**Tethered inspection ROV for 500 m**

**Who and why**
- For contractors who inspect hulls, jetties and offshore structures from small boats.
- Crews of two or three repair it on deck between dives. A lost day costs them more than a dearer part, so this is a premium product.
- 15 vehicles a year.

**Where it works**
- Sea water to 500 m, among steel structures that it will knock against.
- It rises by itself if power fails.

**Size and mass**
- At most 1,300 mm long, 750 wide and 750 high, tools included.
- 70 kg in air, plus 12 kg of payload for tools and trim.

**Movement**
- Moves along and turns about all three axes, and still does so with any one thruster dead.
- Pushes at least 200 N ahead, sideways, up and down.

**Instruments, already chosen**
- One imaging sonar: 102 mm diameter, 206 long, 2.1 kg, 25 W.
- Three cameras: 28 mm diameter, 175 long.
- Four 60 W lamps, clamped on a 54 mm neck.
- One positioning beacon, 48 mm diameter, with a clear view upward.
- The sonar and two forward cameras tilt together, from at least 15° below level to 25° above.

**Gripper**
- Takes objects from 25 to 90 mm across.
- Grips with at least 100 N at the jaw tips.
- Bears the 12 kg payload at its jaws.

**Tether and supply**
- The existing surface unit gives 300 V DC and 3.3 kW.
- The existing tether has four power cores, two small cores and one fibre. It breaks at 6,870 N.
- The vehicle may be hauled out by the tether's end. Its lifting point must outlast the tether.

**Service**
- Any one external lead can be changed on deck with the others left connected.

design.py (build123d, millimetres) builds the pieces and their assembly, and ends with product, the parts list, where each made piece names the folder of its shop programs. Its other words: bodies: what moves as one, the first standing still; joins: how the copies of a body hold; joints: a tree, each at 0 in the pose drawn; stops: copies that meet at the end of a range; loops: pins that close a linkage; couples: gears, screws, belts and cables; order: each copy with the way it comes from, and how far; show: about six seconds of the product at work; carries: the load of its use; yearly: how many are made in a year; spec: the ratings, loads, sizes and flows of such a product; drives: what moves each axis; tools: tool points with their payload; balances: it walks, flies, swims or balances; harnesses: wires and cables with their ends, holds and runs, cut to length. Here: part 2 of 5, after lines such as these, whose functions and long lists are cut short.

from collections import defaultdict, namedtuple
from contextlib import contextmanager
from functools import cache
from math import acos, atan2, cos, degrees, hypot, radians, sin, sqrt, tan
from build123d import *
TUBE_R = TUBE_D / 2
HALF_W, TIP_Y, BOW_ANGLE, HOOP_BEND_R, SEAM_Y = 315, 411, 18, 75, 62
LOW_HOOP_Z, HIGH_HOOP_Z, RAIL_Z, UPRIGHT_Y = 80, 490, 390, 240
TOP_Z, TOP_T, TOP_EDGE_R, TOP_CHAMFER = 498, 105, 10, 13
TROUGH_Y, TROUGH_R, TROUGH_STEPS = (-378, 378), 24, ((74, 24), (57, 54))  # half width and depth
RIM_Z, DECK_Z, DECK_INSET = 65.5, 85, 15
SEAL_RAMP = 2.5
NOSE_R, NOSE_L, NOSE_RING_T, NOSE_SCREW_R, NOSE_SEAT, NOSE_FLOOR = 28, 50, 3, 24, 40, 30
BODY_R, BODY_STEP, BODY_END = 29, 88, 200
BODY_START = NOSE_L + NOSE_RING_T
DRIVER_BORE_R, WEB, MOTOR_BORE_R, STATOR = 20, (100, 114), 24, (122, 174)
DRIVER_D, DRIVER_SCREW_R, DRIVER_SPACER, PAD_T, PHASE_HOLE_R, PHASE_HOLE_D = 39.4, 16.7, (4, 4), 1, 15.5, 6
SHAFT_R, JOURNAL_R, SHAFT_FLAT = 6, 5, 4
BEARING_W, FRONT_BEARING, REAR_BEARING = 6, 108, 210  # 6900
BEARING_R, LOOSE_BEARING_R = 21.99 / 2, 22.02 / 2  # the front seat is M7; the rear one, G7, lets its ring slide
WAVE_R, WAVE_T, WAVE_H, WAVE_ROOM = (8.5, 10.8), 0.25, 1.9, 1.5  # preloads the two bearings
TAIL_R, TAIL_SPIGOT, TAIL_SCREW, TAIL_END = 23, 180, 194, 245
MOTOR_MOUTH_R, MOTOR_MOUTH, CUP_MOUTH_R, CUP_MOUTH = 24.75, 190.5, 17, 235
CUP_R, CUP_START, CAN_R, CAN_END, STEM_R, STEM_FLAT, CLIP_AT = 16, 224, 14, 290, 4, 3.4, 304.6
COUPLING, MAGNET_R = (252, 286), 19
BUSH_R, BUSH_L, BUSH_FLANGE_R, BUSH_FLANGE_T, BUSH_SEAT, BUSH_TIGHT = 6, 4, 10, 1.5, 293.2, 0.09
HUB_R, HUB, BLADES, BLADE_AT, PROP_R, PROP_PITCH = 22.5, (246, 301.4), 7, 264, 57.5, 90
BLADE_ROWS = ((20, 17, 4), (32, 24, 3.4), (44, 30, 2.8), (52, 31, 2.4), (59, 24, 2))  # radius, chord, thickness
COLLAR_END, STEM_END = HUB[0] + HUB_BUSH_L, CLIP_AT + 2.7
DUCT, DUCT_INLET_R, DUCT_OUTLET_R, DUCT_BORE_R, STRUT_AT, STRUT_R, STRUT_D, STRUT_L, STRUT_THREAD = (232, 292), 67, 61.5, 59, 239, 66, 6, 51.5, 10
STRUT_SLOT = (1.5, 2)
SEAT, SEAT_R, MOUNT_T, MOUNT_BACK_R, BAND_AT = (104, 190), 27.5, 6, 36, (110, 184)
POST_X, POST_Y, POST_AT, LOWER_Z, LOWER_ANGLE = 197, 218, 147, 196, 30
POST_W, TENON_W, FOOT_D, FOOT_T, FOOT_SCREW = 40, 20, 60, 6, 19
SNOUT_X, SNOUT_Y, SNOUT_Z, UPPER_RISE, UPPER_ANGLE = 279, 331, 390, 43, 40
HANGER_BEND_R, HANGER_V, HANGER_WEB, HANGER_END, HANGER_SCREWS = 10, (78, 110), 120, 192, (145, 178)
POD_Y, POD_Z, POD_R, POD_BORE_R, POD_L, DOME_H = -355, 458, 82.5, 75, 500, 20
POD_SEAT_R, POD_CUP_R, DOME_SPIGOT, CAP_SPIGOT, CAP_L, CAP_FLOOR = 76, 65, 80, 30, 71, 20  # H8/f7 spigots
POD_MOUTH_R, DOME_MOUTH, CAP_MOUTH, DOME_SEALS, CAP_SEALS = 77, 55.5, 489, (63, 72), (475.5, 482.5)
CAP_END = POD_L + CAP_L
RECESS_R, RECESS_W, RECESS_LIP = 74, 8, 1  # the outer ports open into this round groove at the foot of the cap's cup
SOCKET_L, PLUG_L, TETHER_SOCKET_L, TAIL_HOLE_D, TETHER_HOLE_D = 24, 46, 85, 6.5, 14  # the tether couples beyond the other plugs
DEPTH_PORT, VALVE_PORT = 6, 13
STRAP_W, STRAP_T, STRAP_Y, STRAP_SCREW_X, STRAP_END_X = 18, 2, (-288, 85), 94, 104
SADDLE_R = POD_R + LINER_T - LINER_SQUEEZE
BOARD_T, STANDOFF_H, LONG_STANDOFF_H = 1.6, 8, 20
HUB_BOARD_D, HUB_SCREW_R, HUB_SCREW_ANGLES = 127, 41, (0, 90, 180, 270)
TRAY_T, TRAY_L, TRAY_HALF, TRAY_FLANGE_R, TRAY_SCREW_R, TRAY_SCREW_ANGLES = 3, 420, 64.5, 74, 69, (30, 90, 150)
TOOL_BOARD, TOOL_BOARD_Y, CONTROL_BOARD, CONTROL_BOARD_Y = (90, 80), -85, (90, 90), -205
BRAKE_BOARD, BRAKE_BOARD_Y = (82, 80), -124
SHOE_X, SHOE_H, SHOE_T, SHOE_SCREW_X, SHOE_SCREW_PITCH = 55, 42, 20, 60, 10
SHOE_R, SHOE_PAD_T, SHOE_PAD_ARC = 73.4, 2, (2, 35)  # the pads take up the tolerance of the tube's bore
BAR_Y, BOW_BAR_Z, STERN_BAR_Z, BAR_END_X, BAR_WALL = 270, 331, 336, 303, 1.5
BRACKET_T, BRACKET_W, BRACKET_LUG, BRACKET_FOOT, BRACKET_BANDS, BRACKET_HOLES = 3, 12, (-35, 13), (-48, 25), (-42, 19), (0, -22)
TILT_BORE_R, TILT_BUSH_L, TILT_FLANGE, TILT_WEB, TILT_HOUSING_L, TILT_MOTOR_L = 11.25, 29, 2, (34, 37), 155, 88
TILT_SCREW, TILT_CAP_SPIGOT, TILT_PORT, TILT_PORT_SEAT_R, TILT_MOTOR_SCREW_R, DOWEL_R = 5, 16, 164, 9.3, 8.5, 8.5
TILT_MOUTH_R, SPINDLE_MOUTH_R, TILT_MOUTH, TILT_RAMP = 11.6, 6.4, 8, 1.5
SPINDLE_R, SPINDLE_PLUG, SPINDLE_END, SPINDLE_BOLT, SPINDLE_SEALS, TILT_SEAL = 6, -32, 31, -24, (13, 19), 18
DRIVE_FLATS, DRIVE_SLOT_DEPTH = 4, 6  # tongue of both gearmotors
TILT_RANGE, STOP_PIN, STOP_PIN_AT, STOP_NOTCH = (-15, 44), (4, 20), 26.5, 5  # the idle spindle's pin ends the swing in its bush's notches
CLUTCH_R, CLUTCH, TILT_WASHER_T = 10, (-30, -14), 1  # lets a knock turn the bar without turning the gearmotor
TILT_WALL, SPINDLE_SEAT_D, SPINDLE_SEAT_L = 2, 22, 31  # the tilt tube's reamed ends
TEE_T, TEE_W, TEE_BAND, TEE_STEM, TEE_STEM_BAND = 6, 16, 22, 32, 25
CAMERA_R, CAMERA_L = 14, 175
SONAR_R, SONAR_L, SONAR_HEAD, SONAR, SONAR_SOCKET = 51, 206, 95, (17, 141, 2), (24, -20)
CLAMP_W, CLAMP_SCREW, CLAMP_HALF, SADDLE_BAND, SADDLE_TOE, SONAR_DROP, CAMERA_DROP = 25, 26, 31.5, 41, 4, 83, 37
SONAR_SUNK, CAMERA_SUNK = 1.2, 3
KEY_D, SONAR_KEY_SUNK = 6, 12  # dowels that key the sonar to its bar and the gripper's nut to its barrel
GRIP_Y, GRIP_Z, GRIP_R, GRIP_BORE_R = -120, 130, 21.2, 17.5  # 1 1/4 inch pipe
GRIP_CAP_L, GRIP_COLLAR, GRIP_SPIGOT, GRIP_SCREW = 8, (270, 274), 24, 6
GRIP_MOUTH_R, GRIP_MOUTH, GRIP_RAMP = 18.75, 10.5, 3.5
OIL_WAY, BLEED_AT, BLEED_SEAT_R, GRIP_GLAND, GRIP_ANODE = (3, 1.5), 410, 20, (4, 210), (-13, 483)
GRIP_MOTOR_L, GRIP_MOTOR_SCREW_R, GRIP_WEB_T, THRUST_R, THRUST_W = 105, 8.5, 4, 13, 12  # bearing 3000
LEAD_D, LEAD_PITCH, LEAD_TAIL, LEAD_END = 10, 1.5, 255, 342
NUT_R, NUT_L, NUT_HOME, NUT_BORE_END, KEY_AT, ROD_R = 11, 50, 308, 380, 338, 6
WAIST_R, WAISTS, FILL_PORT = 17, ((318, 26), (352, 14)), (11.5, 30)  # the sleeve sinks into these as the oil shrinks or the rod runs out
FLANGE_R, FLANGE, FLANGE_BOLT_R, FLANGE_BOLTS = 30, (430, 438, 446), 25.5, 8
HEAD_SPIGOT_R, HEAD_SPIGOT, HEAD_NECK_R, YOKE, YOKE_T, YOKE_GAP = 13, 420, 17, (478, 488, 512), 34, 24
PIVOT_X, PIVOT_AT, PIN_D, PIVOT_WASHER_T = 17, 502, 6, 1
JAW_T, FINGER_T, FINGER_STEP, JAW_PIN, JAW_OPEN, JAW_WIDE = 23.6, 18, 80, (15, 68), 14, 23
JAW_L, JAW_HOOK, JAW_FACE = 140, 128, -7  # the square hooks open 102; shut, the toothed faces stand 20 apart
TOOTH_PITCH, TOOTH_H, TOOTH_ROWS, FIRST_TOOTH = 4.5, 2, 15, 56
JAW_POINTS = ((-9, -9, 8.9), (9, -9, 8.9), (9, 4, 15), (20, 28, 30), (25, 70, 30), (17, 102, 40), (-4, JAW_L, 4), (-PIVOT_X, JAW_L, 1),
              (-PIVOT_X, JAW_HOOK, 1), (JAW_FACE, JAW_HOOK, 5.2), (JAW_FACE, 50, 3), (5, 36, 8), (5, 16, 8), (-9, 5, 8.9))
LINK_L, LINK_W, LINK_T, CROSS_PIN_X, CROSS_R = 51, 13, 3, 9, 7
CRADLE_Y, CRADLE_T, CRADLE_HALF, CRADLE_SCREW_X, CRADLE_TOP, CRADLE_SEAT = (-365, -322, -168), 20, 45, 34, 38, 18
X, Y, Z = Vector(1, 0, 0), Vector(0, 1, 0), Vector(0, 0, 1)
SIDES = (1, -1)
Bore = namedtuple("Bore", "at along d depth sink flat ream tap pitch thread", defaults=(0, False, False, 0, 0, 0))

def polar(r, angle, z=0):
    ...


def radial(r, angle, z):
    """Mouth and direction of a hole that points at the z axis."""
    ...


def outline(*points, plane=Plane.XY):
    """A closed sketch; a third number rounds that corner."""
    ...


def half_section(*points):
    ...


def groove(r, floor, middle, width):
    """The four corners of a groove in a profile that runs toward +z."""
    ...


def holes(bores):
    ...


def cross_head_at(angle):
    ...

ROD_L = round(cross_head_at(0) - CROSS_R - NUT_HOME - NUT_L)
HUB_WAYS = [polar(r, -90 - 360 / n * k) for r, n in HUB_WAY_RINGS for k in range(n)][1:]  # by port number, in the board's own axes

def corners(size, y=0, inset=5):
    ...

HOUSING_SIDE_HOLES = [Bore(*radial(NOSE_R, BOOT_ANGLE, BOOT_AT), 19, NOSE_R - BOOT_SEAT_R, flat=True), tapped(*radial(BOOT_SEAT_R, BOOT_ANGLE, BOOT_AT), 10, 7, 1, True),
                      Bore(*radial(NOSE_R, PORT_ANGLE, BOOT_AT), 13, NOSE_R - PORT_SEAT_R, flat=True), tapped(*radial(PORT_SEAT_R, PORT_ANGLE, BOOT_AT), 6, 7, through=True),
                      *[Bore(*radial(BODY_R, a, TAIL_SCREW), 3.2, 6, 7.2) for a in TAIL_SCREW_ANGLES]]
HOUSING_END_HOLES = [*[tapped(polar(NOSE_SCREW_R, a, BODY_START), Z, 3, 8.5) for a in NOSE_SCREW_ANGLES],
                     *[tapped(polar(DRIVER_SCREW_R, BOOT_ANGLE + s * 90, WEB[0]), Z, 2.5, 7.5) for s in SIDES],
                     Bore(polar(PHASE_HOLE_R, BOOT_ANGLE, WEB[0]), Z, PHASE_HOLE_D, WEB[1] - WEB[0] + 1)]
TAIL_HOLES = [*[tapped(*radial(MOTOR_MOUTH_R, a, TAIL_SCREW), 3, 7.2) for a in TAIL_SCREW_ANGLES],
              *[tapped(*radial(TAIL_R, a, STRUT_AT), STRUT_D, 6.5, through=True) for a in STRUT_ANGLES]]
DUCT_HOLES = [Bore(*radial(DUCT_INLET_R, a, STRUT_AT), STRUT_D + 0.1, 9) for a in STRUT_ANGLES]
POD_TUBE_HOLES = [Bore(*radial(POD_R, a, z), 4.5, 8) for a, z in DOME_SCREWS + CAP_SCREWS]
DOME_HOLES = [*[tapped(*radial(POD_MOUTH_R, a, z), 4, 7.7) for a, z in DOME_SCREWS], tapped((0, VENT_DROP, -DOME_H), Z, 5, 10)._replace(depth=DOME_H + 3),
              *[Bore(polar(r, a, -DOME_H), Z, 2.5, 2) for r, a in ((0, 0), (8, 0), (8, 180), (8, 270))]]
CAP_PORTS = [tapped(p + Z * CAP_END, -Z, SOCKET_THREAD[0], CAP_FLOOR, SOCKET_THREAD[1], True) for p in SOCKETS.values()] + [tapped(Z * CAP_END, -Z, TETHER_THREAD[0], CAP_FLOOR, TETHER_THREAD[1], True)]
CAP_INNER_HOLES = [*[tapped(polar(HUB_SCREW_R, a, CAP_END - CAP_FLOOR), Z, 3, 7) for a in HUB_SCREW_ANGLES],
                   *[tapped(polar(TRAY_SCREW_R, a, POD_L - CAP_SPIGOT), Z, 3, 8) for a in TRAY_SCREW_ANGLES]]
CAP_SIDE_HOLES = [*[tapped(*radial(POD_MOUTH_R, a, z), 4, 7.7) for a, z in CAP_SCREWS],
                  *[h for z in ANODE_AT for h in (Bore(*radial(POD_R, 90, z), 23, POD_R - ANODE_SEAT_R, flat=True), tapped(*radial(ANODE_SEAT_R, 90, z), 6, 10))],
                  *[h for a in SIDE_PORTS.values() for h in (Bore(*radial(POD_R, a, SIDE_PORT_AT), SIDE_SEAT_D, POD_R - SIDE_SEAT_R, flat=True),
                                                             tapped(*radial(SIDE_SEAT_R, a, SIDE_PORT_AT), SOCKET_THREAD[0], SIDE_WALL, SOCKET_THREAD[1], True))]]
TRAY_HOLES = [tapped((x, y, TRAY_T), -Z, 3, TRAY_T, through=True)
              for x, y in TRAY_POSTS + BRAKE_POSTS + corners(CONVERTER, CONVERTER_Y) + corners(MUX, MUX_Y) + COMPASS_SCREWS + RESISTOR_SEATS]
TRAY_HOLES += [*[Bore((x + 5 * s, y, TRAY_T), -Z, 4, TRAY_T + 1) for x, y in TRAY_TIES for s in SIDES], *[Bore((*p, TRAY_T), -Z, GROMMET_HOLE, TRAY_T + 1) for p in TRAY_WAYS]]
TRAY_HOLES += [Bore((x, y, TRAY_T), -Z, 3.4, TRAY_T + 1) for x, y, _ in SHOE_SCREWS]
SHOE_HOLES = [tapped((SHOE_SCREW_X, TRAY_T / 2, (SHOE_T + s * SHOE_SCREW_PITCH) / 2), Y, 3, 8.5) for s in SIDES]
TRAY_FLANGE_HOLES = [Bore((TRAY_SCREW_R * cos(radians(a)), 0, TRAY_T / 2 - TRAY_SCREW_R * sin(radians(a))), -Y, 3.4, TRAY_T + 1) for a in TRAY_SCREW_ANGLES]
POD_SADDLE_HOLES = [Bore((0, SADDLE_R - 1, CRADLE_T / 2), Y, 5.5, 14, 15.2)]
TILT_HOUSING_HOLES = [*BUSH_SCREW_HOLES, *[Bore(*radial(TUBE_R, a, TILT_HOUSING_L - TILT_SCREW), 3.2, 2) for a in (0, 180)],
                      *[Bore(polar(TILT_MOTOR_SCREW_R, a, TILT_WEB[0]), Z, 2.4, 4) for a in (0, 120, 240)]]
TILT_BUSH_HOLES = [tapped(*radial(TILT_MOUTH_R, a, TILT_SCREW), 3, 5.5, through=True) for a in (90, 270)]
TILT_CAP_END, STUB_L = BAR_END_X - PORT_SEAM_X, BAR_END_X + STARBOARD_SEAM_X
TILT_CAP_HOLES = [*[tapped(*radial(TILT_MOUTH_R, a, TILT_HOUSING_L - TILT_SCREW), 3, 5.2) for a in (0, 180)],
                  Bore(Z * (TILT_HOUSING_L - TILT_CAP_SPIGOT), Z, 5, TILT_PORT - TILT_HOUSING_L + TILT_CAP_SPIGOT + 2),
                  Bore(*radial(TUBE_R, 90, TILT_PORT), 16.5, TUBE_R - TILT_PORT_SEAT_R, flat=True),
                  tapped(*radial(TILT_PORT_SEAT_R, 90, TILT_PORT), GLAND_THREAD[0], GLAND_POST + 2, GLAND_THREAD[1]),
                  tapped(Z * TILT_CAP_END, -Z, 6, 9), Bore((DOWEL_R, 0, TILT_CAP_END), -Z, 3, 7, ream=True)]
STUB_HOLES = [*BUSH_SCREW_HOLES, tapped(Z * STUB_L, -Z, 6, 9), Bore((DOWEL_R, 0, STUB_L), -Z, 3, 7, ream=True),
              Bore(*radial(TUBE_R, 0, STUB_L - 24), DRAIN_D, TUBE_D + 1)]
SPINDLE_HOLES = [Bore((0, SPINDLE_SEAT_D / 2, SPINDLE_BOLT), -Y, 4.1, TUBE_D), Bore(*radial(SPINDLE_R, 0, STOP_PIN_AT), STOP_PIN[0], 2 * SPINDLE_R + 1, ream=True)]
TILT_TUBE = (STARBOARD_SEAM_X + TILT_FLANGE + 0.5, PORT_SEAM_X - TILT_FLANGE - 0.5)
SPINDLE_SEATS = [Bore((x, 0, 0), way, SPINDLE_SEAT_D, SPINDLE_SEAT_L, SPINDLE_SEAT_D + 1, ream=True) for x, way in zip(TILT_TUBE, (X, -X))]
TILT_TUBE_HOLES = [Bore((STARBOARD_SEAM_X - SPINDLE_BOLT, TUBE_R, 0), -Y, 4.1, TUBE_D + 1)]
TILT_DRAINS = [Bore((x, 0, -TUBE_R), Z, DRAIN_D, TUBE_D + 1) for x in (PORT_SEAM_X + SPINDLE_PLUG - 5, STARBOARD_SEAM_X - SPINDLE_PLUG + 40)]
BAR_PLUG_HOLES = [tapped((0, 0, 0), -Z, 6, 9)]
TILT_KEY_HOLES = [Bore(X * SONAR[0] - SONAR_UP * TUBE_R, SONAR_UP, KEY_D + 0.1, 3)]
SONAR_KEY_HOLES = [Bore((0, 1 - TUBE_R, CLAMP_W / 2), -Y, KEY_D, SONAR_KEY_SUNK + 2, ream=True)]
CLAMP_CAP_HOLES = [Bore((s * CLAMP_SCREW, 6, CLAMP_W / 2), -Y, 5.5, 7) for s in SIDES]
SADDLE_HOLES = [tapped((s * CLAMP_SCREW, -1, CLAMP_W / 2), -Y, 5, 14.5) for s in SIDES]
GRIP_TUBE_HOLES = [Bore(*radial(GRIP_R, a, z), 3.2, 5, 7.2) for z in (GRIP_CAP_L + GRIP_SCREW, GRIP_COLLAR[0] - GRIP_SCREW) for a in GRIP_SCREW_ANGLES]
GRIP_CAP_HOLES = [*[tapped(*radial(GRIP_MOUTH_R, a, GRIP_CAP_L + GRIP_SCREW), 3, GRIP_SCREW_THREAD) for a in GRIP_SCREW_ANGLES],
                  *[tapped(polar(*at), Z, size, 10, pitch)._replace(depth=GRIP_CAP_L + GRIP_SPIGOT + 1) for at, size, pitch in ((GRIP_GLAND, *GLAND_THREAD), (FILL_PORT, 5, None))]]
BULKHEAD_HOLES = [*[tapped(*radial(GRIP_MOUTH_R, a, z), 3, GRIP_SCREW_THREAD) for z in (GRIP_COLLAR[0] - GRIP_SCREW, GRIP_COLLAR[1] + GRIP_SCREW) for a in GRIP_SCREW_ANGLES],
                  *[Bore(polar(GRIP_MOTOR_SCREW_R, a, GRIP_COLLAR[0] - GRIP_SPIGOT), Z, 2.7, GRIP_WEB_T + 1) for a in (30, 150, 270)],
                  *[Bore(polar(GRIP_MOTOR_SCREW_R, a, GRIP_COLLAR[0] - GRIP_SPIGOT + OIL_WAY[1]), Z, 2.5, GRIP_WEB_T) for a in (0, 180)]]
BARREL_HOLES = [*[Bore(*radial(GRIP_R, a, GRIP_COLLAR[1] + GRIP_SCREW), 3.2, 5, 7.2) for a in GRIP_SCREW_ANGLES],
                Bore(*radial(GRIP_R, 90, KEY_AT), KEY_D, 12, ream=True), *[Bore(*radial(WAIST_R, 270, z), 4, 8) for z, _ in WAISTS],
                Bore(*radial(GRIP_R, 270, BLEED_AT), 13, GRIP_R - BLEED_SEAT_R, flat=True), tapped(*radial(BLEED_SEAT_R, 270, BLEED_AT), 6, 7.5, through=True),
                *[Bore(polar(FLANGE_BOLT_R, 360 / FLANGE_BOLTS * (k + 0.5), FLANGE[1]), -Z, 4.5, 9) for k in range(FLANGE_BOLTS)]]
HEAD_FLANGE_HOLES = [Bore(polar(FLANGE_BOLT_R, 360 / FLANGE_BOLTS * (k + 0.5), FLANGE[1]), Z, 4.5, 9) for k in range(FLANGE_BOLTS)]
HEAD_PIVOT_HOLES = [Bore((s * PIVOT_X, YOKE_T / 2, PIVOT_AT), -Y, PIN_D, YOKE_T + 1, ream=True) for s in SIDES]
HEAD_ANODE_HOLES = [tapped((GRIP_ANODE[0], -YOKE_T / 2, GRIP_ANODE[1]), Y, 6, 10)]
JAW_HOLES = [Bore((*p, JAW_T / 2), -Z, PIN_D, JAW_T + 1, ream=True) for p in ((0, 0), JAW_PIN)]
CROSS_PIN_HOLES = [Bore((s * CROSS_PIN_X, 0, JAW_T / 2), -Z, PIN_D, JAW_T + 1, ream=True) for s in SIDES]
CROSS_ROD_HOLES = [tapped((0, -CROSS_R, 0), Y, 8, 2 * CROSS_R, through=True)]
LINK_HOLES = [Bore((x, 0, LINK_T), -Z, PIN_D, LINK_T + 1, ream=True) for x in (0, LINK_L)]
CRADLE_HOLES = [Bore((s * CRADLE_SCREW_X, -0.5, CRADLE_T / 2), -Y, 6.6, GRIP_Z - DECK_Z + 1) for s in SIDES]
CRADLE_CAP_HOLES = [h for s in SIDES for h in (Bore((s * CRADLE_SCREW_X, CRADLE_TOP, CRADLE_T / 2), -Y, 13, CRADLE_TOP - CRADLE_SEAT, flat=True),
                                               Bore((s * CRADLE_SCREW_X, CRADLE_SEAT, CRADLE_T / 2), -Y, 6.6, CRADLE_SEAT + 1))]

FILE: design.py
@cache
def make_thruster_housing():
    with BuildPart() as housing:
        revolve(half_section((DRIVER_BORE_R + 0.6, BODY_START), (NOSE_R, BODY_START), (NOSE_R, BODY_STEP), (BODY_R, BODY_STEP + 1), (BODY_R, BODY_END),
                             (MOTOR_MOUTH_R + 0.5, BODY_END), (MOTOR_MOUTH_R, BODY_END - 1), (MOTOR_MOUTH_R, MOTOR_MOUTH),
                             (MOTOR_BORE_R, MOTOR_MOUTH - SEAL_RAMP), (MOTOR_BORE_R, STATOR[0]), (MOTOR_BORE_R - 2, STATOR[0]),
                             (MOTOR_BORE_R - 2, WEB[1]), (BEARING_R + 0.4, WEB[1]), (BEARING_R, WEB[1] - 0.4), (BEARING_R, FRONT_BEARING), (9, FRONT_BEARING),
                             (9, FRONT_BEARING - 2), (0, FRONT_BEARING - 2), (0, WEB[0]), (DRIVER_BORE_R, WEB[0]), (DRIVER_BORE_R, BODY_START + 1.5)), Axis.Z)
        # a seat for the mount on either side of the boot, so that one housing serves port and starboard
        with BuildSketch(*[Plane(polar(SEAT_R, a, sum(SEAT) / 2), x_dir=Z, z_dir=polar(1, a)) for a in (0, 90)]):
            SlotCenterToCenter(SEAT[1] - SEAT[0], MOUNT_T + 0.2)
        extrude(amount=3, mode=Mode.SUBTRACT)
        add(holes(HOUSING_SIDE_HOLES + HOUSING_END_HOLES), mode=Mode.SUBTRACT)
    return housing.part


@cache
def make_thruster_tail():
    spigot, collar, seat_end = MOTOR_BORE_R - 0.03, MOTOR_MOUTH_R - 0.03, REAR_BEARING + BEARING_W + WAVE_ROOM
    with BuildPart() as tail:
        revolve(half_section((13, TAIL_SPIGOT), (spigot - 0.6, TAIL_SPIGOT), (spigot, TAIL_SPIGOT + 1), *groove(spigot, MOTOR_BORE_R - 1.5, TAIL_SPIGOT + 5, 2.7),
                             (spigot, MOTOR_MOUTH), (collar, MOTOR_MOUTH + 0.8), (collar, BODY_END), (BODY_R, BODY_END), (BODY_R, BODY_END + 6, 15),
                             (TAIL_R, CUP_START + 2), (TAIL_R, TAIL_END), (CUP_MOUTH_R + 0.3, TAIL_END), (CUP_MOUTH_R, TAIL_END - 0.5), (CUP_MOUTH_R, CUP_MOUTH),
                             (CUP_R, CUP_MOUTH - SEAL_RAMP), (CUP_R, CUP_START), (9, CUP_START), (9, seat_end), (LOOSE_BEARING_R, seat_end),
                             (LOOSE_BEARING_R, REAR_BEARING), (13, REAR_BEARING - 2)), Axis.Z)
        add(holes(TAIL_HOLES), mode=Mode.SUBTRACT)
    return tail.part


@cache
def make_thruster_shaft():
    shoulder = FRONT_BEARING + BEARING_W
    with BuildPart() as shaft:
        revolve(half_section((0, FRONT_BEARING), (JOURNAL_R - 0.5, FRONT_BEARING), (JOURNAL_R, FRONT_BEARING + 0.5), (JOURNAL_R, shoulder), (SHAFT_R, shoulder),
                             (SHAFT_R, REAR_BEARING), (JOURNAL_R, REAR_BEARING), (JOURNAL_R, REAR_BEARING + 8), (JOURNAL_R - 0.1, REAR_BEARING + 9),
                             (JOURNAL_R - 0.1, COUPLING[1] - 0.5), (JOURNAL_R - 0.6, COUPLING[1]), (0, COUPLING[1])), Axis.Z)
        with Locations((SHAFT_FLAT, 0, COUPLING[0])):
            Box(5, 12, 40, align=(Align.MIN, Align.CENTER, Align.MIN), mode=Mode.SUBTRACT)
    return shaft.part


@cache
def make_barrier_cup():
    """Closes the motor room between the two halves of the magnet coupling. The propeller runs on its thick collar and on its stem"""
    spigot, collar, stem = CUP_R - 0.03, CUP_MOUTH_R - 0.03, STEM_R - 0.05  # pressing the bushes in takes half of the stem's play
    *strut_groove, (_, collar_start) = groove(spigot, STRUT_R - STRUT_L, STRUT_AT, STRUT_D + 0.2)
    with BuildPart() as cup:
        revolve(half_section((CAN_R - 1, CUP_START), (spigot - 0.6, CUP_START), (spigot, CUP_START + 1), *groove(spigot, CUP_R - 1.5, CUP_START + 5, 2.7),
                             *strut_groove, (collar, collar_start), (collar, COLLAR_END - 0.4), (collar - 0.4, COLLAR_END), (CAN_R, COLLAR_END), (CAN_R, CAN_END - 1),
                             (CAN_R - 1, CAN_END), (stem, CAN_END), *groove(stem, 3, CLIP_AT + 0.375, 0.75), (stem, STEM_END - 0.5), (stem - 0.5, STEM_END),
                             (0, STEM_END), (0, CAN_END - 3), (CAN_R - 1, CAN_END - 3)), Axis.Z)
        with Locations((STEM_FLAT, 0, CAN_END)):  # keys the thrust rings and leads water through the bushes
            Box(STEM_R, 2 * STEM_R, STEM_END - CAN_END, align=(Align.MIN, Align.CENTER, Align.MIN), mode=Mode.SUBTRACT)
    return cup.part


def propeller(hand):
    with BuildPart() as blade:
        for r, chord, thick in BLADE_ROWS:
            with BuildSketch(Plane.YZ.offset(r)):
                with Locations((0, BLADE_AT)):
                    Ellipse(chord / 2, thick / 2, rotation=hand * degrees(atan2(PROP_PITCH, radians(360) * r)))
        loft()
        Cylinder(PROP_R, 2 * HUB[1], rotation=(0, 0, 180), mode=Mode.INTERSECT)
    with BuildPart() as prop:
        revolve(half_section((MAGNET_R + 0.2, HUB[0]), (HUB_R, HUB[0]), (HUB_R, CAN_END + 1, 10), (12, HUB[1]), (BUSH_R, HUB[1]), (BUSH_R, BUSH_SEAT),
                             (CAN_R + 1, BUSH_SEAT), (CAN_R + 1, COUPLING[1]), (MAGNET_R + 0.2, COUPLING[1])), Axis.Z)
        with PolarLocations(0, BLADES, 180 / BLADES):
            add(blade.part)
        with Locations(*[(0, s * MAGNET_R, sum(COUPLING) / 2 + 0.5) for s in SIDES]):  # keys for the magnet ring
            Box(3, 2, COUPLING[1] - COUPLING[0] + 1)
    return prop.part


@cache
def make_right_propeller():
    return propeller(1)


@cache
def make_left_propeller():
    return propeller(-1)


@cache
def make_duct():
    with BuildPart() as duct:
        revolve(half_section((DUCT_INLET_R - 4, DUCT[0], 2), (DUCT_INLET_R, DUCT[0], 2), (DUCT_INLET_R, DUCT[0] + 14), (DUCT_OUTLET_R, DUCT[1]),
                             (DUCT_BORE_R, DUCT[1]), (DUCT_BORE_R, DUCT[0] + 10, 30)), Axis.Z)
        add(holes(DUCT_HOLES), mode=Mode.SUBTRACT)
    return duct.part


@cache
def make_duct_strut():
    """Screwed through duct and tail until its tip tightens in the barrier cup's groove."""
    r = STRUT_D / 2
    with BuildPart() as strut:
        revolve(half_section((0, -STRUT_L), (r - 0.7, -STRUT_L), (r, 0.7 - STRUT_L), (r, -0.4), (r - 0.4, 0), (0, 0)), Axis.Z)
        Box(2 * STRUT_D, STRUT_SLOT[0], 2 * STRUT_SLOT[1], mode=Mode.SUBTRACT)
    return strut.part


@cache
def make_post_blade():
    top, back, arm = LOWER_Z - DECK_Z - SEAT_R, LOWER_Z - DECK_Z - MOUNT_BACK_R, (SEAT[1] - SEAT[0]) / 2
    half = [(TENON_W / 2, 1), (TENON_W / 2, FOOT_T), (POST_W / 2, FOOT_T), (POST_W / 2, back, 8), (arm, back, 1), (arm, top)]
    with BuildPart() as blade:
        extrude(outline(*half, *[(-p[0], *p[1:]) for p in half[::-1]]), MOUNT_T)
    return blade.part


@cache
def make_post_foot():
    with BuildPart() as foot:
        with BuildSketch():
            Circle(FOOT_D / 2)
            Rectangle(MOUNT_T + 0.3, TENON_W + 0.3, mode=Mode.SUBTRACT)
            with GridLocations(2 * FOOT_SCREW, 0, 2, 1):
                Circle(3.3, mode=Mode.SUBTRACT)
        extrude(amount=FOOT_T)
    return foot.part


HANGER_KNEE = (TOP_Z - SNOUT_Z - MOUNT_T / 2) / sin(radians(UPPER_RISE))
HANGER_SETBACK = (HANGER_BEND_R + MOUNT_T / 2) * tan(radians(UPPER_RISE / 2))
HANGER_LEG_END, HANGER_FLANGE_START = HANGER_KNEE - HANGER_SETBACK, HANGER_KNEE * cos(radians(UPPER_RISE)) + HANGER_SETBACK
HANGER_LEG = ((HANGER_V[0], HANGER_LEG_END), (HANGER_V[0], HANGER_LEG_END - 4, 3), (MOUNT_BACK_R, HANGER_LEG_END - 4, 12), (MOUNT_BACK_R, SEAT[1], 1), (SEAT_R, SEAT[1]),
              (SEAT_R, SEAT[0]), (MOUNT_BACK_R, SEAT[0], 1), (MOUNT_BACK_R, HANGER_WEB, 4), (HANGER_V[1], HANGER_WEB, 6), (HANGER_V[1], HANGER_LEG_END))


@cache
def make_right_hanger():
    """Bent plate between the top float's underside and an upper thruster's seat"""
    leg, under = Plane.XY.rotated((UPPER_RISE, 0, 0)), TOP_Z - SNOUT_Z - MOUNT_T
    with BuildPart() as hanger:
        with BuildSketch(Plane.XY.offset(under)):
            add(outline((HANGER_V[0], HANGER_FLANGE_START), (HANGER_V[1], HANGER_FLANGE_START), (HANGER_V[1], HANGER_END, 8), (HANGER_V[0], HANGER_END, 8)))
            with Locations(*[(sum(HANGER_V) / 2, u) for u in HANGER_SCREWS]):
                Circle(3.3, mode=Mode.SUBTRACT)
        extrude(amount=MOUNT_T)
        revolve(hanger.faces().sort_by(Axis.Y)[0], Axis((0, HANGER_FLANGE_START, under - HANGER_BEND_R), X), UPPER_RISE)
        extrude(outline(*HANGER_LEG, plane=leg.offset(-MOUNT_T / 2)), MOUNT_T)
    return hanger.part


@cache
def make_left_hanger():
    with BuildPart() as hanger:
        mirror(make_right_hanger(), Plane.YZ)
    return hanger.part


@cache
def make_driver_board():
    with BuildPart() as board:
        with BuildSketch():
            Circle(DRIVER_D / 2)
            with Locations((PHASE_HOLE_R + 3, 0)):
                SlotCenterToCenter(6, PHASE_HOLE_D, mode=Mode.SUBTRACT)
            with GridLocations(0, 2 * DRIVER_SCREW_R, 1, 2):
                Circle(1.35, mode=Mode.SUBTRACT)
        extrude(amount=BOARD_T)
    return board.part


# ---------------------------------------------------------------- pod
@cache
def make_pod_tube():
    aft = POD_L - CAP_SPIGOT - 2
    with BuildPart() as tube:
        revolve(half_section((POD_MOUTH_R + 0.5, 0), (POD_R - 0.5, 0), (POD_R, 0.5), (POD_R, POD_L - 0.5), (POD_R - 0.5, POD_L), (POD_MOUTH_R + 0.5, POD_L),
                             (POD_MOUTH_R, POD_L - 1), (POD_MOUTH_R, CAP_MOUTH), (POD_SEAT_R, CAP_MOUTH - SEAL_RAMP), (POD_SEAT_R, aft), (POD_BORE_R, aft - 6),
                             (POD_BORE_R, DOME_SPIGOT + 4), (POD_SEAT_R, DOME_SPIGOT + 2), (POD_SEAT_R, DOME_MOUTH + SEAL_RAMP), (POD_MOUTH_R, DOME_MOUTH),
                             (POD_MOUTH_R, 1)), Axis.Z)
        add(holes(POD_TUBE_HOLES), mode=Mode.SUBTRACT)
    return tube.part


@cache
def make_pod_dome():
    spigot, collar = POD_SEAT_R - 0.04, POD_MOUTH_R - 0.06
    with BuildPart() as dome:
        revolve(half_section((0, -DOME_H), (45, -DOME_H, 180), (POD_R, -DOME_H / 2, 11), (POD_R, 0), (collar, 0), (collar, DOME_MOUTH - 1), (spigot, DOME_MOUTH),
                             *[p for z in DOME_SEALS for p in groove(spigot, POD_SEAT_R - 2.4, z, 4)], (spigot, DOME_SPIGOT - 2), (spigot - 1, DOME_SPIGOT),
                             (POD_CUP_R + 2, DOME_SPIGOT), (POD_CUP_R, DOME_SPIGOT - 4), (POD_CUP_R, 2, 5), (0, 2)), Axis.Z)
        add(holes(DOME_HOLES), mode=Mode.SUBTRACT)
    return dome.part


@cache
def pod_cap_blank():
    spigot, collar, start = POD_SEAT_R - 0.04, POD_MOUTH_R - 0.06, POD_L - CAP_SPIGOT
    with BuildPart() as cap:
        revolve(half_section((POD_CUP_R, start), (spigot - 1, start), (spigot, start + 2), *[p for z in CAP_SEALS for p in groove(spigot, POD_SEAT_R - 2.4, z, 4)],
                             (spigot, CAP_MOUTH), (collar, CAP_MOUTH + 1), (collar, POD_L), (POD_R, POD_L), (POD_R, CAP_END, 6), (0, CAP_END),
                             (0, CAP_END - CAP_FLOOR), (POD_CUP_R, CAP_END - CAP_FLOOR, 1)), Axis.Z)
    return cap.part


@cache
def make_pod_cap():
    with BuildPart() as cap:
        add(pod_cap_blank())
        with BuildSketch(Plane.XZ):
            with Locations((RECESS_R - RECESS_W / 2, CAP_END - CAP_FLOOR - RECESS_W / 2)):
                Circle(RECESS_W / 2)
                Rectangle(RECESS_R - RECESS_W / 2, RECESS_W, align=(Align.MAX, Align.CENTER))
        revolve(axis=Axis.Z, mode=Mode.SUBTRACT)
        chamfer(cap.edges().filter_by(GeomType.CIRCLE).filter_by(lambda e: abs(e.radius - POD_CUP_R) < 0.01).sort_by(Axis.Z)[-1], RECESS_LIP)
        add(holes(CAP_PORTS + CAP_INNER_HOLES + CAP_SIDE_HOLES), mode=Mode.SUBTRACT)
    return cap.part


@cache
def make_pod_strap():
    top, t = TOP_Z - POD_Z, STRAP_T
    with BuildPart() as strap:
        with BuildSketch(Plane.XZ):
            Circle(POD_R + t)
            Circle(POD_R, mode=Mode.SUBTRACT)
            Rectangle(3 * POD_R, 2 * POD_R, align=(Align.CENTER, Align.MIN), mode=Mode.SUBTRACT)
            for s in SIDES:
                add(outline((s * POD_R, 0), (s * (POD_R + t), 0), (s * (POD_R + t), top - t, t), (s * STRAP_END_X, top - t), (s * STRAP_END_X, top), (s * POD_R, top, 2 * t)))
        extrude(amount=STRAP_W / 2, both=True)
        with Locations(*[(s * STRAP_SCREW_X, 0, top) for s in SIDES]):
            Hole(3.3, 2 * t)
    return strap.part


@cache
def make_pod_saddle():
    half, top = TROUGH_STEPS[1][0] - 0.2, TOP_Z + TROUGH_STEPS[1][1] - POD_Z
    with BuildPart() as saddle:
        with BuildSketch():
            add(outline((-half, 68), (half, 68), (half, top, 2), (-half, top, 2)))
            Circle(SADDLE_R, mode=Mode.SUBTRACT)
        extrude(amount=CRADLE_T)
        add(holes(POD_SADDLE_HOLES), mode=Mode.SUBTRACT)
    return saddle.part


def tray_flange():
    """The tray's turned-down end, about the pod's axis."""
    with BuildSketch() as flange:
        with Locations((0, TRAY_T / 2)):
            Circle(TRAY_FLANGE_R)
        with Locations((0, -TRAY_T)):
            Rectangle(2 * TRAY_HALF, TRAY_FLANGE_R, align=(Align.CENTER, Align.MAX), mode=Mode.INTERSECT)
        add(outline((-56, -16, 6), (-30, -54, 20), (30, -54, 20), (56, -16, 6)), mode=Mode.SUBTRACT)
    return flange.sketch


@cache
def make_board_tray():
    t = TRAY_T
    with BuildPart() as tray:
        extrude(outline((-TRAY_L, 0), (-t, 0, t), (-t, -2 * t), (0, -2 * t), (0, t, 2 * t), (-TRAY_L, t), plane=Plane.YZ), TRAY_HALF, both=True)
        extrude(Plane.XZ * tray_flange(), t)
        add(holes(TRAY_HOLES + TRAY_FLANGE_HOLES), mode=Mode.SUBTRACT)
    return tray.part


@cache
def make_tray_shoe():
    """Steadies the tray in the pod and passes its heat to the wall through a squeezed gap pad"""
    with BuildPart() as shoe:
        with BuildSketch():
            Circle(SHOE_R)
            with Locations((SHOE_X, TRAY_T / 2)):
                Rectangle(POD_BORE_R, SHOE_H, align=(Align.MIN, Align.MIN), mode=Mode.INTERSECT)
        extrude(amount=SHOE_T)
        add(holes(SHOE_HOLES), mode=Mode.SUBTRACT)
    return shoe.part


@cache
def make_distribution_board():
    """The tails of each socket come through a hole and plug in beside it. It faces the bow, so its y is the cap's -y"""
    with BuildPart() as board:
        with BuildSketch():
            Circle(HUB_BOARD_D / 2)
            with Locations(*[polar(HUB_SCREW_R, a) for a in HUB_SCREW_ANGLES]):
                Circle(1.6, mode=Mode.SUBTRACT)
            with Locations(*[way for k, way in enumerate(HUB_WAYS) if k != VALVE_PORT]):
                Circle(TAIL_HOLE_D / 2, mode=Mode.SUBTRACT)
            Circle(TETHER_HOLE_D / 2, mode=Mode.SUBTRACT)
        extrude(amount=BOARD_T)
    return board.part


def tray_board(size):
    with BuildPart() as board:
        with BuildSketch():
            RectangleRounded(*size, 3)
            with Locations(*corners(size)):
                Circle(1.6, mode=Mode.SUBTRACT)
        extrude(amount=BOARD_T)
    return board.part


@cache
def make_tool_board():
    return tray_board(TOOL_BOARD)

@cache
def make_control_board():
    return tray_board(CONTROL_BOARD)


@cache
def make_brake_board():
    return tray_board(BRAKE_BOARD)


# ---------------------------------------------------------------- bars and instrument mounts
BRACKET_BACK, BRACKET_REACH = BAR_Y - UPRIGHT_Y - TUBE_R, HALF_W - BAR_END_X + BRACKET_W / 2


@cache
def make_port_bar_bracket():
    t = BRACKET_T
    with BuildPart() as bracket:
        extrude(outline((0, -BRACKET_LUG[1]), (t, -BRACKET_LUG[1]), (t, BRACKET_BACK - t, t), (BRACKET_REACH, BRACKET_BACK - t), (BRACKET_REACH, BRACKET_BACK),
                        (0, BRACKET_BACK, 2 * t), plane=Plane.XY.offset(BRACKET_LUG[0])), BRACKET_LUG[1] - BRACKET_LUG[0])
        fillet(bracket.edges().filter_by(Axis.X).group_by(Axis.Y)[0], 6)
        with Locations((BRACKET_REACH, BRACKET_BACK, BRACKET_FOOT[0])):
            Box(BRACKET_W, t, BRACKET_FOOT[1] - BRACKET_FOOT[0], align=(Align.MAX, Align.MAX, Align.MIN))
        add(holes([*[Bore((0, 0, z), X, 6.6, t) for z in BRACKET_HOLES], Bore((0, 0, -DOWEL_R), X, 3.2, t)]), mode=Mode.SUBTRACT)
    return bracket.part


@cache
def make_starboard_bar_bracket():
    with BuildPart() as bracket:
        mirror(make_port_bar_bracket(), Plane.YZ)
    return bracket.part


def tilt_mouth(end, way):
    """The profile from the seal bore out to a mouth at that end; way points inward."""
    return (TILT_BORE_R, end + way * (TILT_MOUTH + TILT_RAMP)), (TILT_MOUTH_R, end + way * TILT_MOUTH), (TILT_MOUTH_R, end + way * 0.5), (TILT_MOUTH_R + 0.2, end)


@cache
def make_tilt_housing():
    r, end = TILT_BORE_R, TILT_HOUSING_L
    with BuildPart() as housing:
        revolve(half_section((TUBE_R, 0), (TUBE_R, end), *tilt_mouth(end, -1)[::-1], (r, TILT_WEB[1]), (5, TILT_WEB[1]), (5, TILT_WEB[0]), (r, TILT_WEB[0]),
                             *tilt_mouth(0, 1)), Axis.Z)
        add(holes(TILT_HOUSING_HOLES), mode=Mode.SUBTRACT)
    return housing.part


@cache
def make_tilt_end_cap():
    r, collar, start, step = TILT_BORE_R - 0.02, TILT_MOUTH_R - 0.02, TILT_HOUSING_L - TILT_CAP_SPIGOT, TILT_HOUSING_L - TILT_MOUTH
    with BuildPart() as cap:
        revolve(half_section((0, start), (r - 0.5, start), (r, start + 1), *groove(r, TILT_BORE_R - 1.25, start + 4, 2), (r, step), (collar, step + 0.5),
                             (collar, TILT_HOUSING_L), (TUBE_R, TILT_HOUSING_L), (TUBE_R, TILT_CAP_END - 0.5), (TUBE_R - 0.5, TILT_CAP_END), (0, TILT_CAP_END)), Axis.Z)
        add(holes(TILT_CAP_HOLES), mode=Mode.SUBTRACT)
    return cap.part


@cache
def make_bar_stub():
    with BuildPart() as stub:
        revolve(half_section((TUBE_R, 0), (TUBE_R, STUB_L - 0.5), (TUBE_R - 0.5, STUB_L), (0, STUB_L), (0, STUB_L - 18), (10, STUB_L - 18), (10, TILT_WEB[0]),
                             (TILT_BORE_R, TILT_WEB[0]), *tilt_mouth(0, 1)), Axis.Z)
        add(holes(STUB_HOLES), mode=Mode.SUBTRACT)
    return stub.part


def stop_notch():
    """What one end of the stop pin sweeps."""
    low, high = (polar(STOP_PIN[0] / 2, a - s * 90) for a, s in zip(TILT_RANGE, SIDES))
    return outline(*[(p.X, p.Y) for p in (low, low + polar(STOP_PIN[1], TILT_RANGE[0]), high + polar(STOP_PIN[1], TILT_RANGE[1]), high)])


@cache
def make_tilt_bush():
    r, collar = TILT_BORE_R - 0.02, TILT_MOUTH_R - 0.02
    with BuildPart() as bush:
        revolve(half_section((SPINDLE_MOUTH_R + 0.3, -TILT_FLANGE), (TUBE_R, -TILT_FLANGE), (TUBE_R, 0), (collar, 0), (collar, TILT_MOUTH - 0.5), (r, TILT_MOUTH),
                             *groove(r, TILT_BORE_R - 1.25, TILT_SEAL, 2), (r, TILT_BUSH_L - 1), (r - 0.5, TILT_BUSH_L), (SPINDLE_R, TILT_BUSH_L),
                             (SPINDLE_R, TILT_MOUTH + TILT_RAMP), (SPINDLE_MOUTH_R, TILT_MOUTH), (SPINDLE_MOUTH_R, 0.5 - TILT_FLANGE)), Axis.Z)
        with BuildSketch(Plane.XY.offset(TILT_BUSH_L)):
            with PolarLocations(0, 2):
                add(stop_notch())
        extrude(amount=-STOP_NOTCH, mode=Mode.SUBTRACT)
        add(holes(TILT_BUSH_HOLES), mode=Mode.SUBTRACT)
    return bush.part


SPINDLE_PLUG_R, SPINDLE_STEM_R = SPINDLE_SEAT_D / 2 - 0.05, SPINDLE_R - 0.025
DRIVE_SHOULDER, IDLE_SHOULDER = -TILT_FLANGE - TILT_WASHER_T - 0.05, -TILT_FLANGE - 0.3


@cache
def make_tilt_spindle():
    plug, stem = SPINDLE_PLUG_R, SPINDLE_STEM_R
    with BuildPart() as spindle:
        revolve(half_section((0, SPINDLE_PLUG), (CLUTCH_R - 1, SPINDLE_PLUG), (CLUTCH_R, SPINDLE_PLUG + 1), (CLUTCH_R, CLUTCH[1]), (plug - 0.3, CLUTCH[1]),
                             (plug, CLUTCH[1] + 0.5), (plug, DRIVE_SHOULDER), (stem, DRIVE_SHOULDER),
                             *[p for z in SPINDLE_SEALS for p in groove(stem, SPINDLE_R - 1.25, z, 2)], (stem, SPINDLE_END - 1), (stem - 0.5, SPINDLE_END),
                             (0, SPINDLE_END)), Axis.Z)
        with Locations((0, 0, SPINDLE_END)):
            Box(3 * SPINDLE_R, DRIVE_FLATS + 0.05, 2 * DRIVE_SLOT_DEPTH, mode=Mode.SUBTRACT)
    return spindle.part


@cache
def make_idle_spindle():
    plug, stem = SPINDLE_PLUG_R, SPINDLE_STEM_R
    with BuildPart() as spindle:
        revolve(half_section((0, SPINDLE_PLUG), (plug - 1, SPINDLE_PLUG), (plug, SPINDLE_PLUG + 1), (plug, IDLE_SHOULDER), (stem, IDLE_SHOULDER),
                             (stem, SPINDLE_END - 1), (stem - 0.5, SPINDLE_END), (0, SPINDLE_END)), Axis.Z)
        add(holes(SPINDLE_HOLES), mode=Mode.SUBTRACT)
    return spindle.part


BAR_PLUG_HEAD, BAR_PLUG_L = 6, 16
STERN_TUBE = (BAR_PLUG_HEAD - BAR_END_X, BAR_END_X - BAR_PLUG_HEAD)


def bar_tube(ends, wall, bores=()):
    with BuildPart() as tube:
        with BuildSketch(Plane.YZ.offset(ends[0])):
            Circle(TUBE_R)
            Circle(TUBE_R - wall, mode=Mode.SUBTRACT)
        extrude(amount=ends[1] - ends[0])
        if bores:
            add(holes(bores), mode=Mode.SUBTRACT)
    return tube.part


@cache
def make_tilt_tube():
    return bar_tube(TILT_TUBE, TILT_WALL, SPINDLE_SEATS + TILT_TUBE_HOLES + TILT_KEY_HOLES + TILT_DRAINS)


@cache
def make_stern_tube():
    return bar_tube(STERN_TUBE, BAR_WALL)


@cache
def make_bar_plug():
    r = TUBE_R - BAR_WALL - 0.1
    with BuildPart() as plug:
        revolve(half_section((0, -BAR_PLUG_L), (r - 1, -BAR_PLUG_L), (r, 1 - BAR_PLUG_L), (r, -BAR_PLUG_HEAD), (TUBE_R, -BAR_PLUG_HEAD), (TUBE_R, -0.5),
                             (TUBE_R - 0.5, 0), (0, 0)), Axis.Z)
        add(holes(BAR_PLUG_HOLES), mode=Mode.SUBTRACT)
    return plug.part


@cache
def make_tee_bracket():
    w, arm = TEE_W / 2, TEE_BAND + 6
    half = [(w, -TEE_STEM, 1.5), (w, -w, 6), (arm, -w, 1), (arm, w, 1)]
    with BuildPart() as tee:
        extrude(outline(*half, *[(-x, y, r) for x, y, r in half[::-1]]), TEE_T)
    return tee.part


@cache
def make_clamp_cap():
    with BuildPart() as cap:
        with BuildSketch():
            add(outline((-CLAMP_HALF, 0), (CLAMP_HALF, 0), (CLAMP_HALF, 6, 1), (17.5, 6, 5.2), (14, 18, 10), (-14, 18, 10), (-17.5, 6, 5.2), (-CLAMP_HALF, 6, 1)))
            Circle(TUBE_R, mode=Mode.SUBTRACT)
        extrude(amount=CLAMP_W)
        add(holes(CLAMP_CAP_HOLES), mode=Mode.SUBTRACT)
    return cap.part


def saddle(drop, r, sunk, bores):
    """Lower half of a bar clamp, hollowed underneath for a round instrument, with a toe at each end for a band."""
    toe, sole, end = r - drop + SADDLE_TOE, r - drop - sunk, SADDLE_BAND + 6
    half = [(end, sole), (end, toe, 1), (CLAMP_HALF - 0.5, toe, 5.2), (CLAMP_HALF, -1)]
    with BuildPart() as block:
        with BuildSketch():
            add(outline(*half, *[(-p[0], *p[1:]) for p in half[::-1]]))
            Circle(TUBE_R, mode=Mode.SUBTRACT)
        extrude(amount=CLAMP_W)
        with Locations((0, -drop, CLAMP_W / 2)):
            Cylinder(r, 3 * end, rotation=(0, 90, 0), mode=Mode.SUBTRACT)
        add(holes(bores), mode=Mode.SUBTRACT)
    return block.part


@cache
def make_sonar_saddle():
    return saddle(SONAR_DROP, SONAR_R, SONAR_SUNK, SADDLE_HOLES + SONAR_KEY_HOLES)


@cache
def make_camera_saddle():
    return saddle(CAMERA_DROP, CAMERA_R, CAMERA_SUNK, SADDLE_HOLES)


# ---------------------------------------------------------------- gripper
GRIP_PIPE_BORE_R = 16.25
BULKHEAD = (GRIP_COLLAR[0] - GRIP_SPIGOT, GRIP_COLLAR[1] + GRIP_SPIGOT)
GRIP_SEALS = (GRIP_CAP_L + GRIP_SPIGOT - 6, BULKHEAD[0] + 6, BULKHEAD[1] - 6)
STROKE = cross_head_at(JAW_WIDE) - cross_head_at(0)
NUT_SHUT = cross_head_at(0) - CROSS_R - ROD_L - NUT_L
OVERTRAVEL = 1.5  # the jaws meet before the keyway ends
KEYWAY = (KEY_AT - NUT_SHUT - STROKE, KEY_AT - NUT_SHUT + OVERTRAVEL)
KEYWAY_L, KEYWAY_W, KEYWAY_FLOOR = STROKE + OVERTRAVEL + KEY_D, KEY_D + 0.2, 7.5
ROD_SEALS, ROD_TAIL, ROD_NOSE = (85, 95), 13, 13
NUT_HOLES = [Bore(*radial(NUT_R, 270, NUT_L - ROD_TAIL - 2), 3, 9)]  # lets the oil out between screw and rod
TOOTH_GROOVES, TOOTH_LANES = [FIRST_TOOTH + k * TOOTH_PITCH for k in range(TOOTH_ROWS)], (-TOOTH_PITCH, 0, TOOTH_PITCH)


def grip_mouth(end, way):
    """The profile from the seal bore out to a mouth at that end; way points inward."""
    return (GRIP_BORE_R, end + way * (GRIP_MOUTH + GRIP_RAMP)), (GRIP_MOUTH_R, end + way * GRIP_MOUTH), (GRIP_MOUTH_R, end + way * 0.8), (GRIP_MOUTH_R + 0.4, end)


def grip_spigot(root, way, seal):
    """The profile of a spigot that fills such a mouth, from its root to its tip."""
    r, collar, step, tip = GRIP_BORE_R - 0.03, GRIP_MOUTH_R - 0.03, root + way * GRIP_MOUTH, root + way * GRIP_SPIGOT
    return (collar, root), (collar, step - way * 1.2), (r, step), *groove(r, GRIP_BORE_R - 1.5, seal, 2.7)[::way], (r, tip - way), (r - 0.6, tip)


@cache
def make_gripper_tube():
    a, b, r = GRIP_CAP_L, GRIP_COLLAR[0], GRIP_BORE_R
    with BuildPart() as tube:
        revolve(half_section((GRIP_R, a), (GRIP_R, b), *grip_mouth(b, -1)[::-1], (r, b - GRIP_SPIGOT - 1), (GRIP_PIPE_BORE_R, b - GRIP_SPIGOT - 3),
                             (GRIP_PIPE_BORE_R, a + GRIP_SPIGOT + 3), (r, a + GRIP_SPIGOT + 1), *grip_mouth(a, 1)), Axis.Z)
        add(holes(GRIP_TUBE_HOLES), mode=Mode.SUBTRACT)
    return tube.part


@cache
def make_gripper_cap():
    with BuildPart() as cap:
        revolve(half_section((0, 0), (GRIP_R, 0, 2), (GRIP_R, GRIP_CAP_L), *grip_spigot(GRIP_CAP_L, 1, GRIP_SEALS[0]), (0, GRIP_CAP_L + GRIP_SPIGOT)), Axis.Z)
        add(holes(GRIP_CAP_HOLES), mode=Mode.SUBTRACT)
    return cap.part


@cache
def make_gripper_bulkhead():
    a, b = BULKHEAD
    with BuildPart() as bulkhead:
        revolve(half_section((5, a), *grip_spigot(GRIP_COLLAR[0], -1, GRIP_SEALS[1])[::-1], (GRIP_R, GRIP_COLLAR[0]), (GRIP_R, GRIP_COLLAR[1]),
                             *grip_spigot(GRIP_COLLAR[1], 1, GRIP_SEALS[2]), (THRUST_R + 0.4, b), (THRUST_R, b - 0.4), (THRUST_R, b - THRUST_W),
                             (NUT_R, b - THRUST_W), (NUT_R, a + GRIP_WEB_T), (5, a + GRIP_WEB_T)), Axis.Z)
        with Locations((0, 0, a)):  # leads the oil under the motor's face to two holes in the web
            Box(2 * GRIP_R, OIL_WAY[0], 2 * OIL_WAY[1], mode=Mode.SUBTRACT)
        add(holes(BULKHEAD_HOLES), mode=Mode.SUBTRACT)
    return bulkhead.part


@cache
def make_gripper_barrel():
    a, b = GRIP_COLLAR[1], FLANGE[1]
    with BuildPart() as barrel:
        revolve(half_section((GRIP_R, a), *[p for waist in WAISTS for p in groove(GRIP_R, WAIST_R, *waist)],
                             (GRIP_R, FLANGE[0]), (FLANGE_R - 0.5, FLANGE[0]), (FLANGE_R, FLANGE[0] + 0.5), (FLANGE_R, b),
                             (HEAD_SPIGOT_R + 0.6, b), (HEAD_SPIGOT_R, b - 1.5), (HEAD_SPIGOT_R, NUT_BORE_END), (NUT_R, NUT_BORE_END), (NUT_R, BULKHEAD[1]),
                             (GRIP_BORE_R, BULKHEAD[1]), *grip_mouth(a, 1)), Axis.Z)
        add(holes(BARREL_HOLES), mode=Mode.SUBTRACT)
    return barrel.part


@cache
def gripper_head_blank():
    r = HEAD_SPIGOT_R - 0.03
    with BuildPart() as head:
        revolve(half_section((ROD_R + 0.5, HEAD_SPIGOT), (r - 0.6, HEAD_SPIGOT), (r, HEAD_SPIGOT + 1), *groove(r, HEAD_SPIGOT_R - 1.5, HEAD_SPIGOT + 6, 2.7),
                             (r, FLANGE[1]), (FLANGE_R, FLANGE[1]), (FLANGE_R, FLANGE[2]), (HEAD_NECK_R, FLANGE[2]), (HEAD_NECK_R, YOKE[0]), (FLANGE_R, YOKE[0]),
                             (FLANGE_R, YOKE[2] - 6), (FLANGE_R - 6, YOKE[2]), (ROD_R, YOKE[2]), (ROD_R, HEAD_SPIGOT + 1.2)), Axis.Z)
    return head.part


@cache
def make_gripper_head():
    with BuildPart() as head:
        add(gripper_head_blank())
        with Locations((0, 0, YOKE[2])):
            Box(3 * FLANGE_R, YOKE_GAP, 2 * (YOKE[2] - YOKE[1]), mode=Mode.SUBTRACT)
            with GridLocations(0, YOKE_T + FLANGE_R, 1, 2):
                Box(3 * FLANGE_R, FLANGE_R, 2 * (YOKE[2] - YOKE[0] + 1), mode=Mode.SUBTRACT)
        add(holes(HEAD_FLANGE_HOLES + HEAD_PIVOT_HOLES + HEAD_ANODE_HOLES), mode=Mode.SUBTRACT)
    return head.part


@cache
def make_lead_screw():
    r, seat = LEAD_D / 2, BULKHEAD[1] - THRUST_W
    with BuildPart() as screw:
        revolve(half_section((0, LEAD_TAIL), (6.5, LEAD_TAIL), (7, LEAD_TAIL + 0.5), (7, seat), (r, seat), (r, LEAD_END - 1.2), (r - 1.2, LEAD_END), (0, LEAD_END)), Axis.Z)
        with Locations((0, 0, LEAD_TAIL)):
            Box(20, DRIVE_FLATS + 0.05, 2 * DRIVE_SLOT_DEPTH, mode=Mode.SUBTRACT)
    return screw.part


@cache
def make_drive_nut():
    r = NUT_R - 0.1
    with BuildPart() as nut:
        revolve(half_section((LEAD_D / 2, 0), (r - 0.5, 0), (r, 0.5), (r, NUT_L - 0.5), (r - 0.5, NUT_L), (LEAD_D / 2, NUT_L)), Axis.Z)
        with BuildSketch(Plane((0, KEYWAY_FLOOR, sum(KEYWAY) / 2), x_dir=Z, z_dir=Y)):  # its rear end stops the opening stroke
            SlotOverall(KEYWAY_L, KEYWAY_W)
        extrude(amount=NUT_R, mode=Mode.SUBTRACT)
        with Locations((0, 1.5 - NUT_R, 0)):  # a flat lets the oil past
            Box(2 * NUT_R, 3, 3 * NUT_L, align=(Align.CENTER, Align.MAX, Align.CENTER), mode=Mode.SUBTRACT)
        add(holes(NUT_HOLES), mode=Mode.SUBTRACT)
    return nut.part


@cache
def make_push_rod():
    r, end = ROD_R - 0.025, ROD_L + ROD_NOSE
    with BuildPart() as rod:
        revolve(half_section((0, -ROD_TAIL), (3.8, -ROD_TAIL), (5, 1.2 - ROD_TAIL), (5, -3), (3.9, -3), (3.9, 0), (r, 0),
                             *[p for z in ROD_SEALS for p in groove(r, ROD_R - 1.25, z, 2)], (r, ROD_L - 0.5), (r - 0.3, ROD_L), (3.1, ROD_L), (3.1, ROD_L + 2.5),
                             (4, ROD_L + 2.5), (4, end - 1), (3, end), (0, end)), Axis.Z)
    return rod.part


@cache
def make_cross_head():
    with BuildPart() as head:
        with BuildSketch():
            SlotCenterToCenter(2 * CROSS_PIN_X, 2 * CROSS_R)
        extrude(amount=JAW_T / 2, both=True)
        add(holes(CROSS_PIN_HOLES + CROSS_ROD_HOLES), mode=Mode.SUBTRACT)
    return head.part


@cache
def jaw_blank():
    with BuildPart() as jaw:
        extrude(outline(*JAW_POINTS), JAW_T / 2, both=True)
        with Locations(*[(0, FINGER_STEP, s * (FINGER_T / 2 + 5)) for s in SIDES]):
            Box(100, 100, 10, align=(Align.CENTER, Align.MIN, Align.CENTER), mode=Mode.SUBTRACT)
    return jaw.part


@cache
def make_jaw():
    """Vee grooves across and along the face leave pyramid teeth"""
    vee = TOOTH_H * sqrt(2)
    with BuildPart() as jaw:
        add(jaw_blank())
        with BuildSketch():
            with Locations(*[(JAW_FACE, y) for y in TOOTH_GROOVES]):
                Rectangle(vee, vee, rotation=45)
        extrude(amount=JAW_T, both=True, mode=Mode.SUBTRACT)
        with BuildSketch(Plane.XZ.offset(-TOOTH_GROOVES[-1])):
            with Locations(*[(JAW_FACE, z) for z in TOOTH_LANES]):
                Rectangle(vee, vee, rotation=45)
        extrude(amount=(TOOTH_ROWS + 2) * TOOTH_PITCH, mode=Mode.SUBTRACT)
        add(holes(JAW_HOLES), mode=Mode.SUBTRACT)
    return jaw.part


@cache
def make_jaw_link():
    with BuildPart() as link:
        with BuildSketch():
            with Locations((LINK_L / 2, 0)):
                SlotCenterToCenter(LINK_L, LINK_W)
        extrude(amount=LINK_T)
        add(holes(LINK_HOLES), mode=Mode.SUBTRACT)
    return link.part


@cache
def make_gripper_cradle():
    with BuildPart() as cradle:
        with BuildSketch():
            add(outline((-CRADLE_HALF, DECK_Z - GRIP_Z), (CRADLE_HALF, DECK_Z - GRIP_Z), (CRADLE_HALF, -0.5, 1), (-CRADLE_HALF, -0.5, 1)))
            Circle(GRIP_R, mode=Mode.SUBTRACT)
        extrude(amount=CRADLE_T)
        add(holes(CRADLE_HOLES), mode=Mode.SUBTRACT)
    return cradle.part


@cache
def make_cradle_cap():
    half = [(CRADLE_HALF, 0.5, 1), (CRADLE_HALF, CRADLE_SEAT - 2, 8), (20, CRADLE_TOP, 40)]
    with BuildPart() as cap:
        with BuildSketch():
            add(outline(*half, *[(-x, y, r) for x, y, r in half[::-1]]))
            Circle(GRIP_R, mode=Mode.SUBTRACT)
        extrude(amount=CRADLE_T)
        add(holes(CRADLE_CAP_HOLES), mode=Mode.SUBTRACT)
    return cap.part


# ---------------------------------------------------------------- bought parts
KEY = {2: 1.5, 2.5: 2, 3: 2.5, 4: 3, 5: 4, 6: 5}
SMALL_KEY = {3: 2, 4: 2.5, 5: 3, 6: 4}


def round_part(*points, socket=None, hexagon=None):
    """A turned shape; socket: across flats, top and depth of a key socket; hexagon: across flats, from and to."""
    with BuildPart() as part:
        revolve(half_section(*points), Axis.Z)
        if hexagon:
            with BuildSketch(Plane.XY.offset(hexagon[1])):
                Circle(hexagon[0])
                RegularPolygon(hexagon[0] / 2, 6, major_radius=False, mode=Mode.SUBTRACT)
            extrude(amount=hexagon[2] - hexagon[1], mode=Mode.SUBTRACT)
        if socket:
            with BuildSketch(Plane.XY.offset(socket[1])):
                RegularPolygon(socket[0] / 2, 6, major_radius=False)
            extrude(amount=-socket[2], mode=Mode.SUBTRACT)
    return part.part


def shank(d, length):
    return (0, -length), (0.4 * d, -length), (d / 2, 0.1 * d - length)


@cache
def make_cap_screw(d, length):
    head = {2: 3.8, 2.5: 4.5, 3: 5.5, 4: 7, 5: 8.5, 6: 10}[d] / 2
    return round_part(*shank(d, length), (d / 2, 0), (head, 0), (head, 0.9 * d), (0.9 * head, d), (0, d), socket=(KEY[d], d, 0.55 * d))


@cache
def make_sunk_screw(d, length):
    return round_part(*shank(d, length), (d / 2, -0.62 * d), (1.12 * d, 0), (0, 0), socket=(SMALL_KEY[d], 0, 0.44 * d))


@cache
def make_button_screw(d, length):
    head = {3: 5.7, 4: 7.6, 5: 9.5, 6: 10.5}[d] / 2
    return round_part(*shank(d, length), (d / 2, 0), (head, 0), (head, 0.1 * d), (0.8 * head, 0.36 * d), (0.47 * head, 0.55 * d), (0, 0.55 * d),
                      socket=(SMALL_KEY[d], 0.55 * d, 0.33 * d))


@cache
def make_shoulder_screw(length):
    r = PIN_D / 2 - 0.02
    return round_part(*shank(5, length + 9.5), (2.5, -length), (r, -length), (r, 0), (5, 0), (5, 4), (4.5, 4.5), (0, 4.5), socket=(3, 4.5, 2.5))
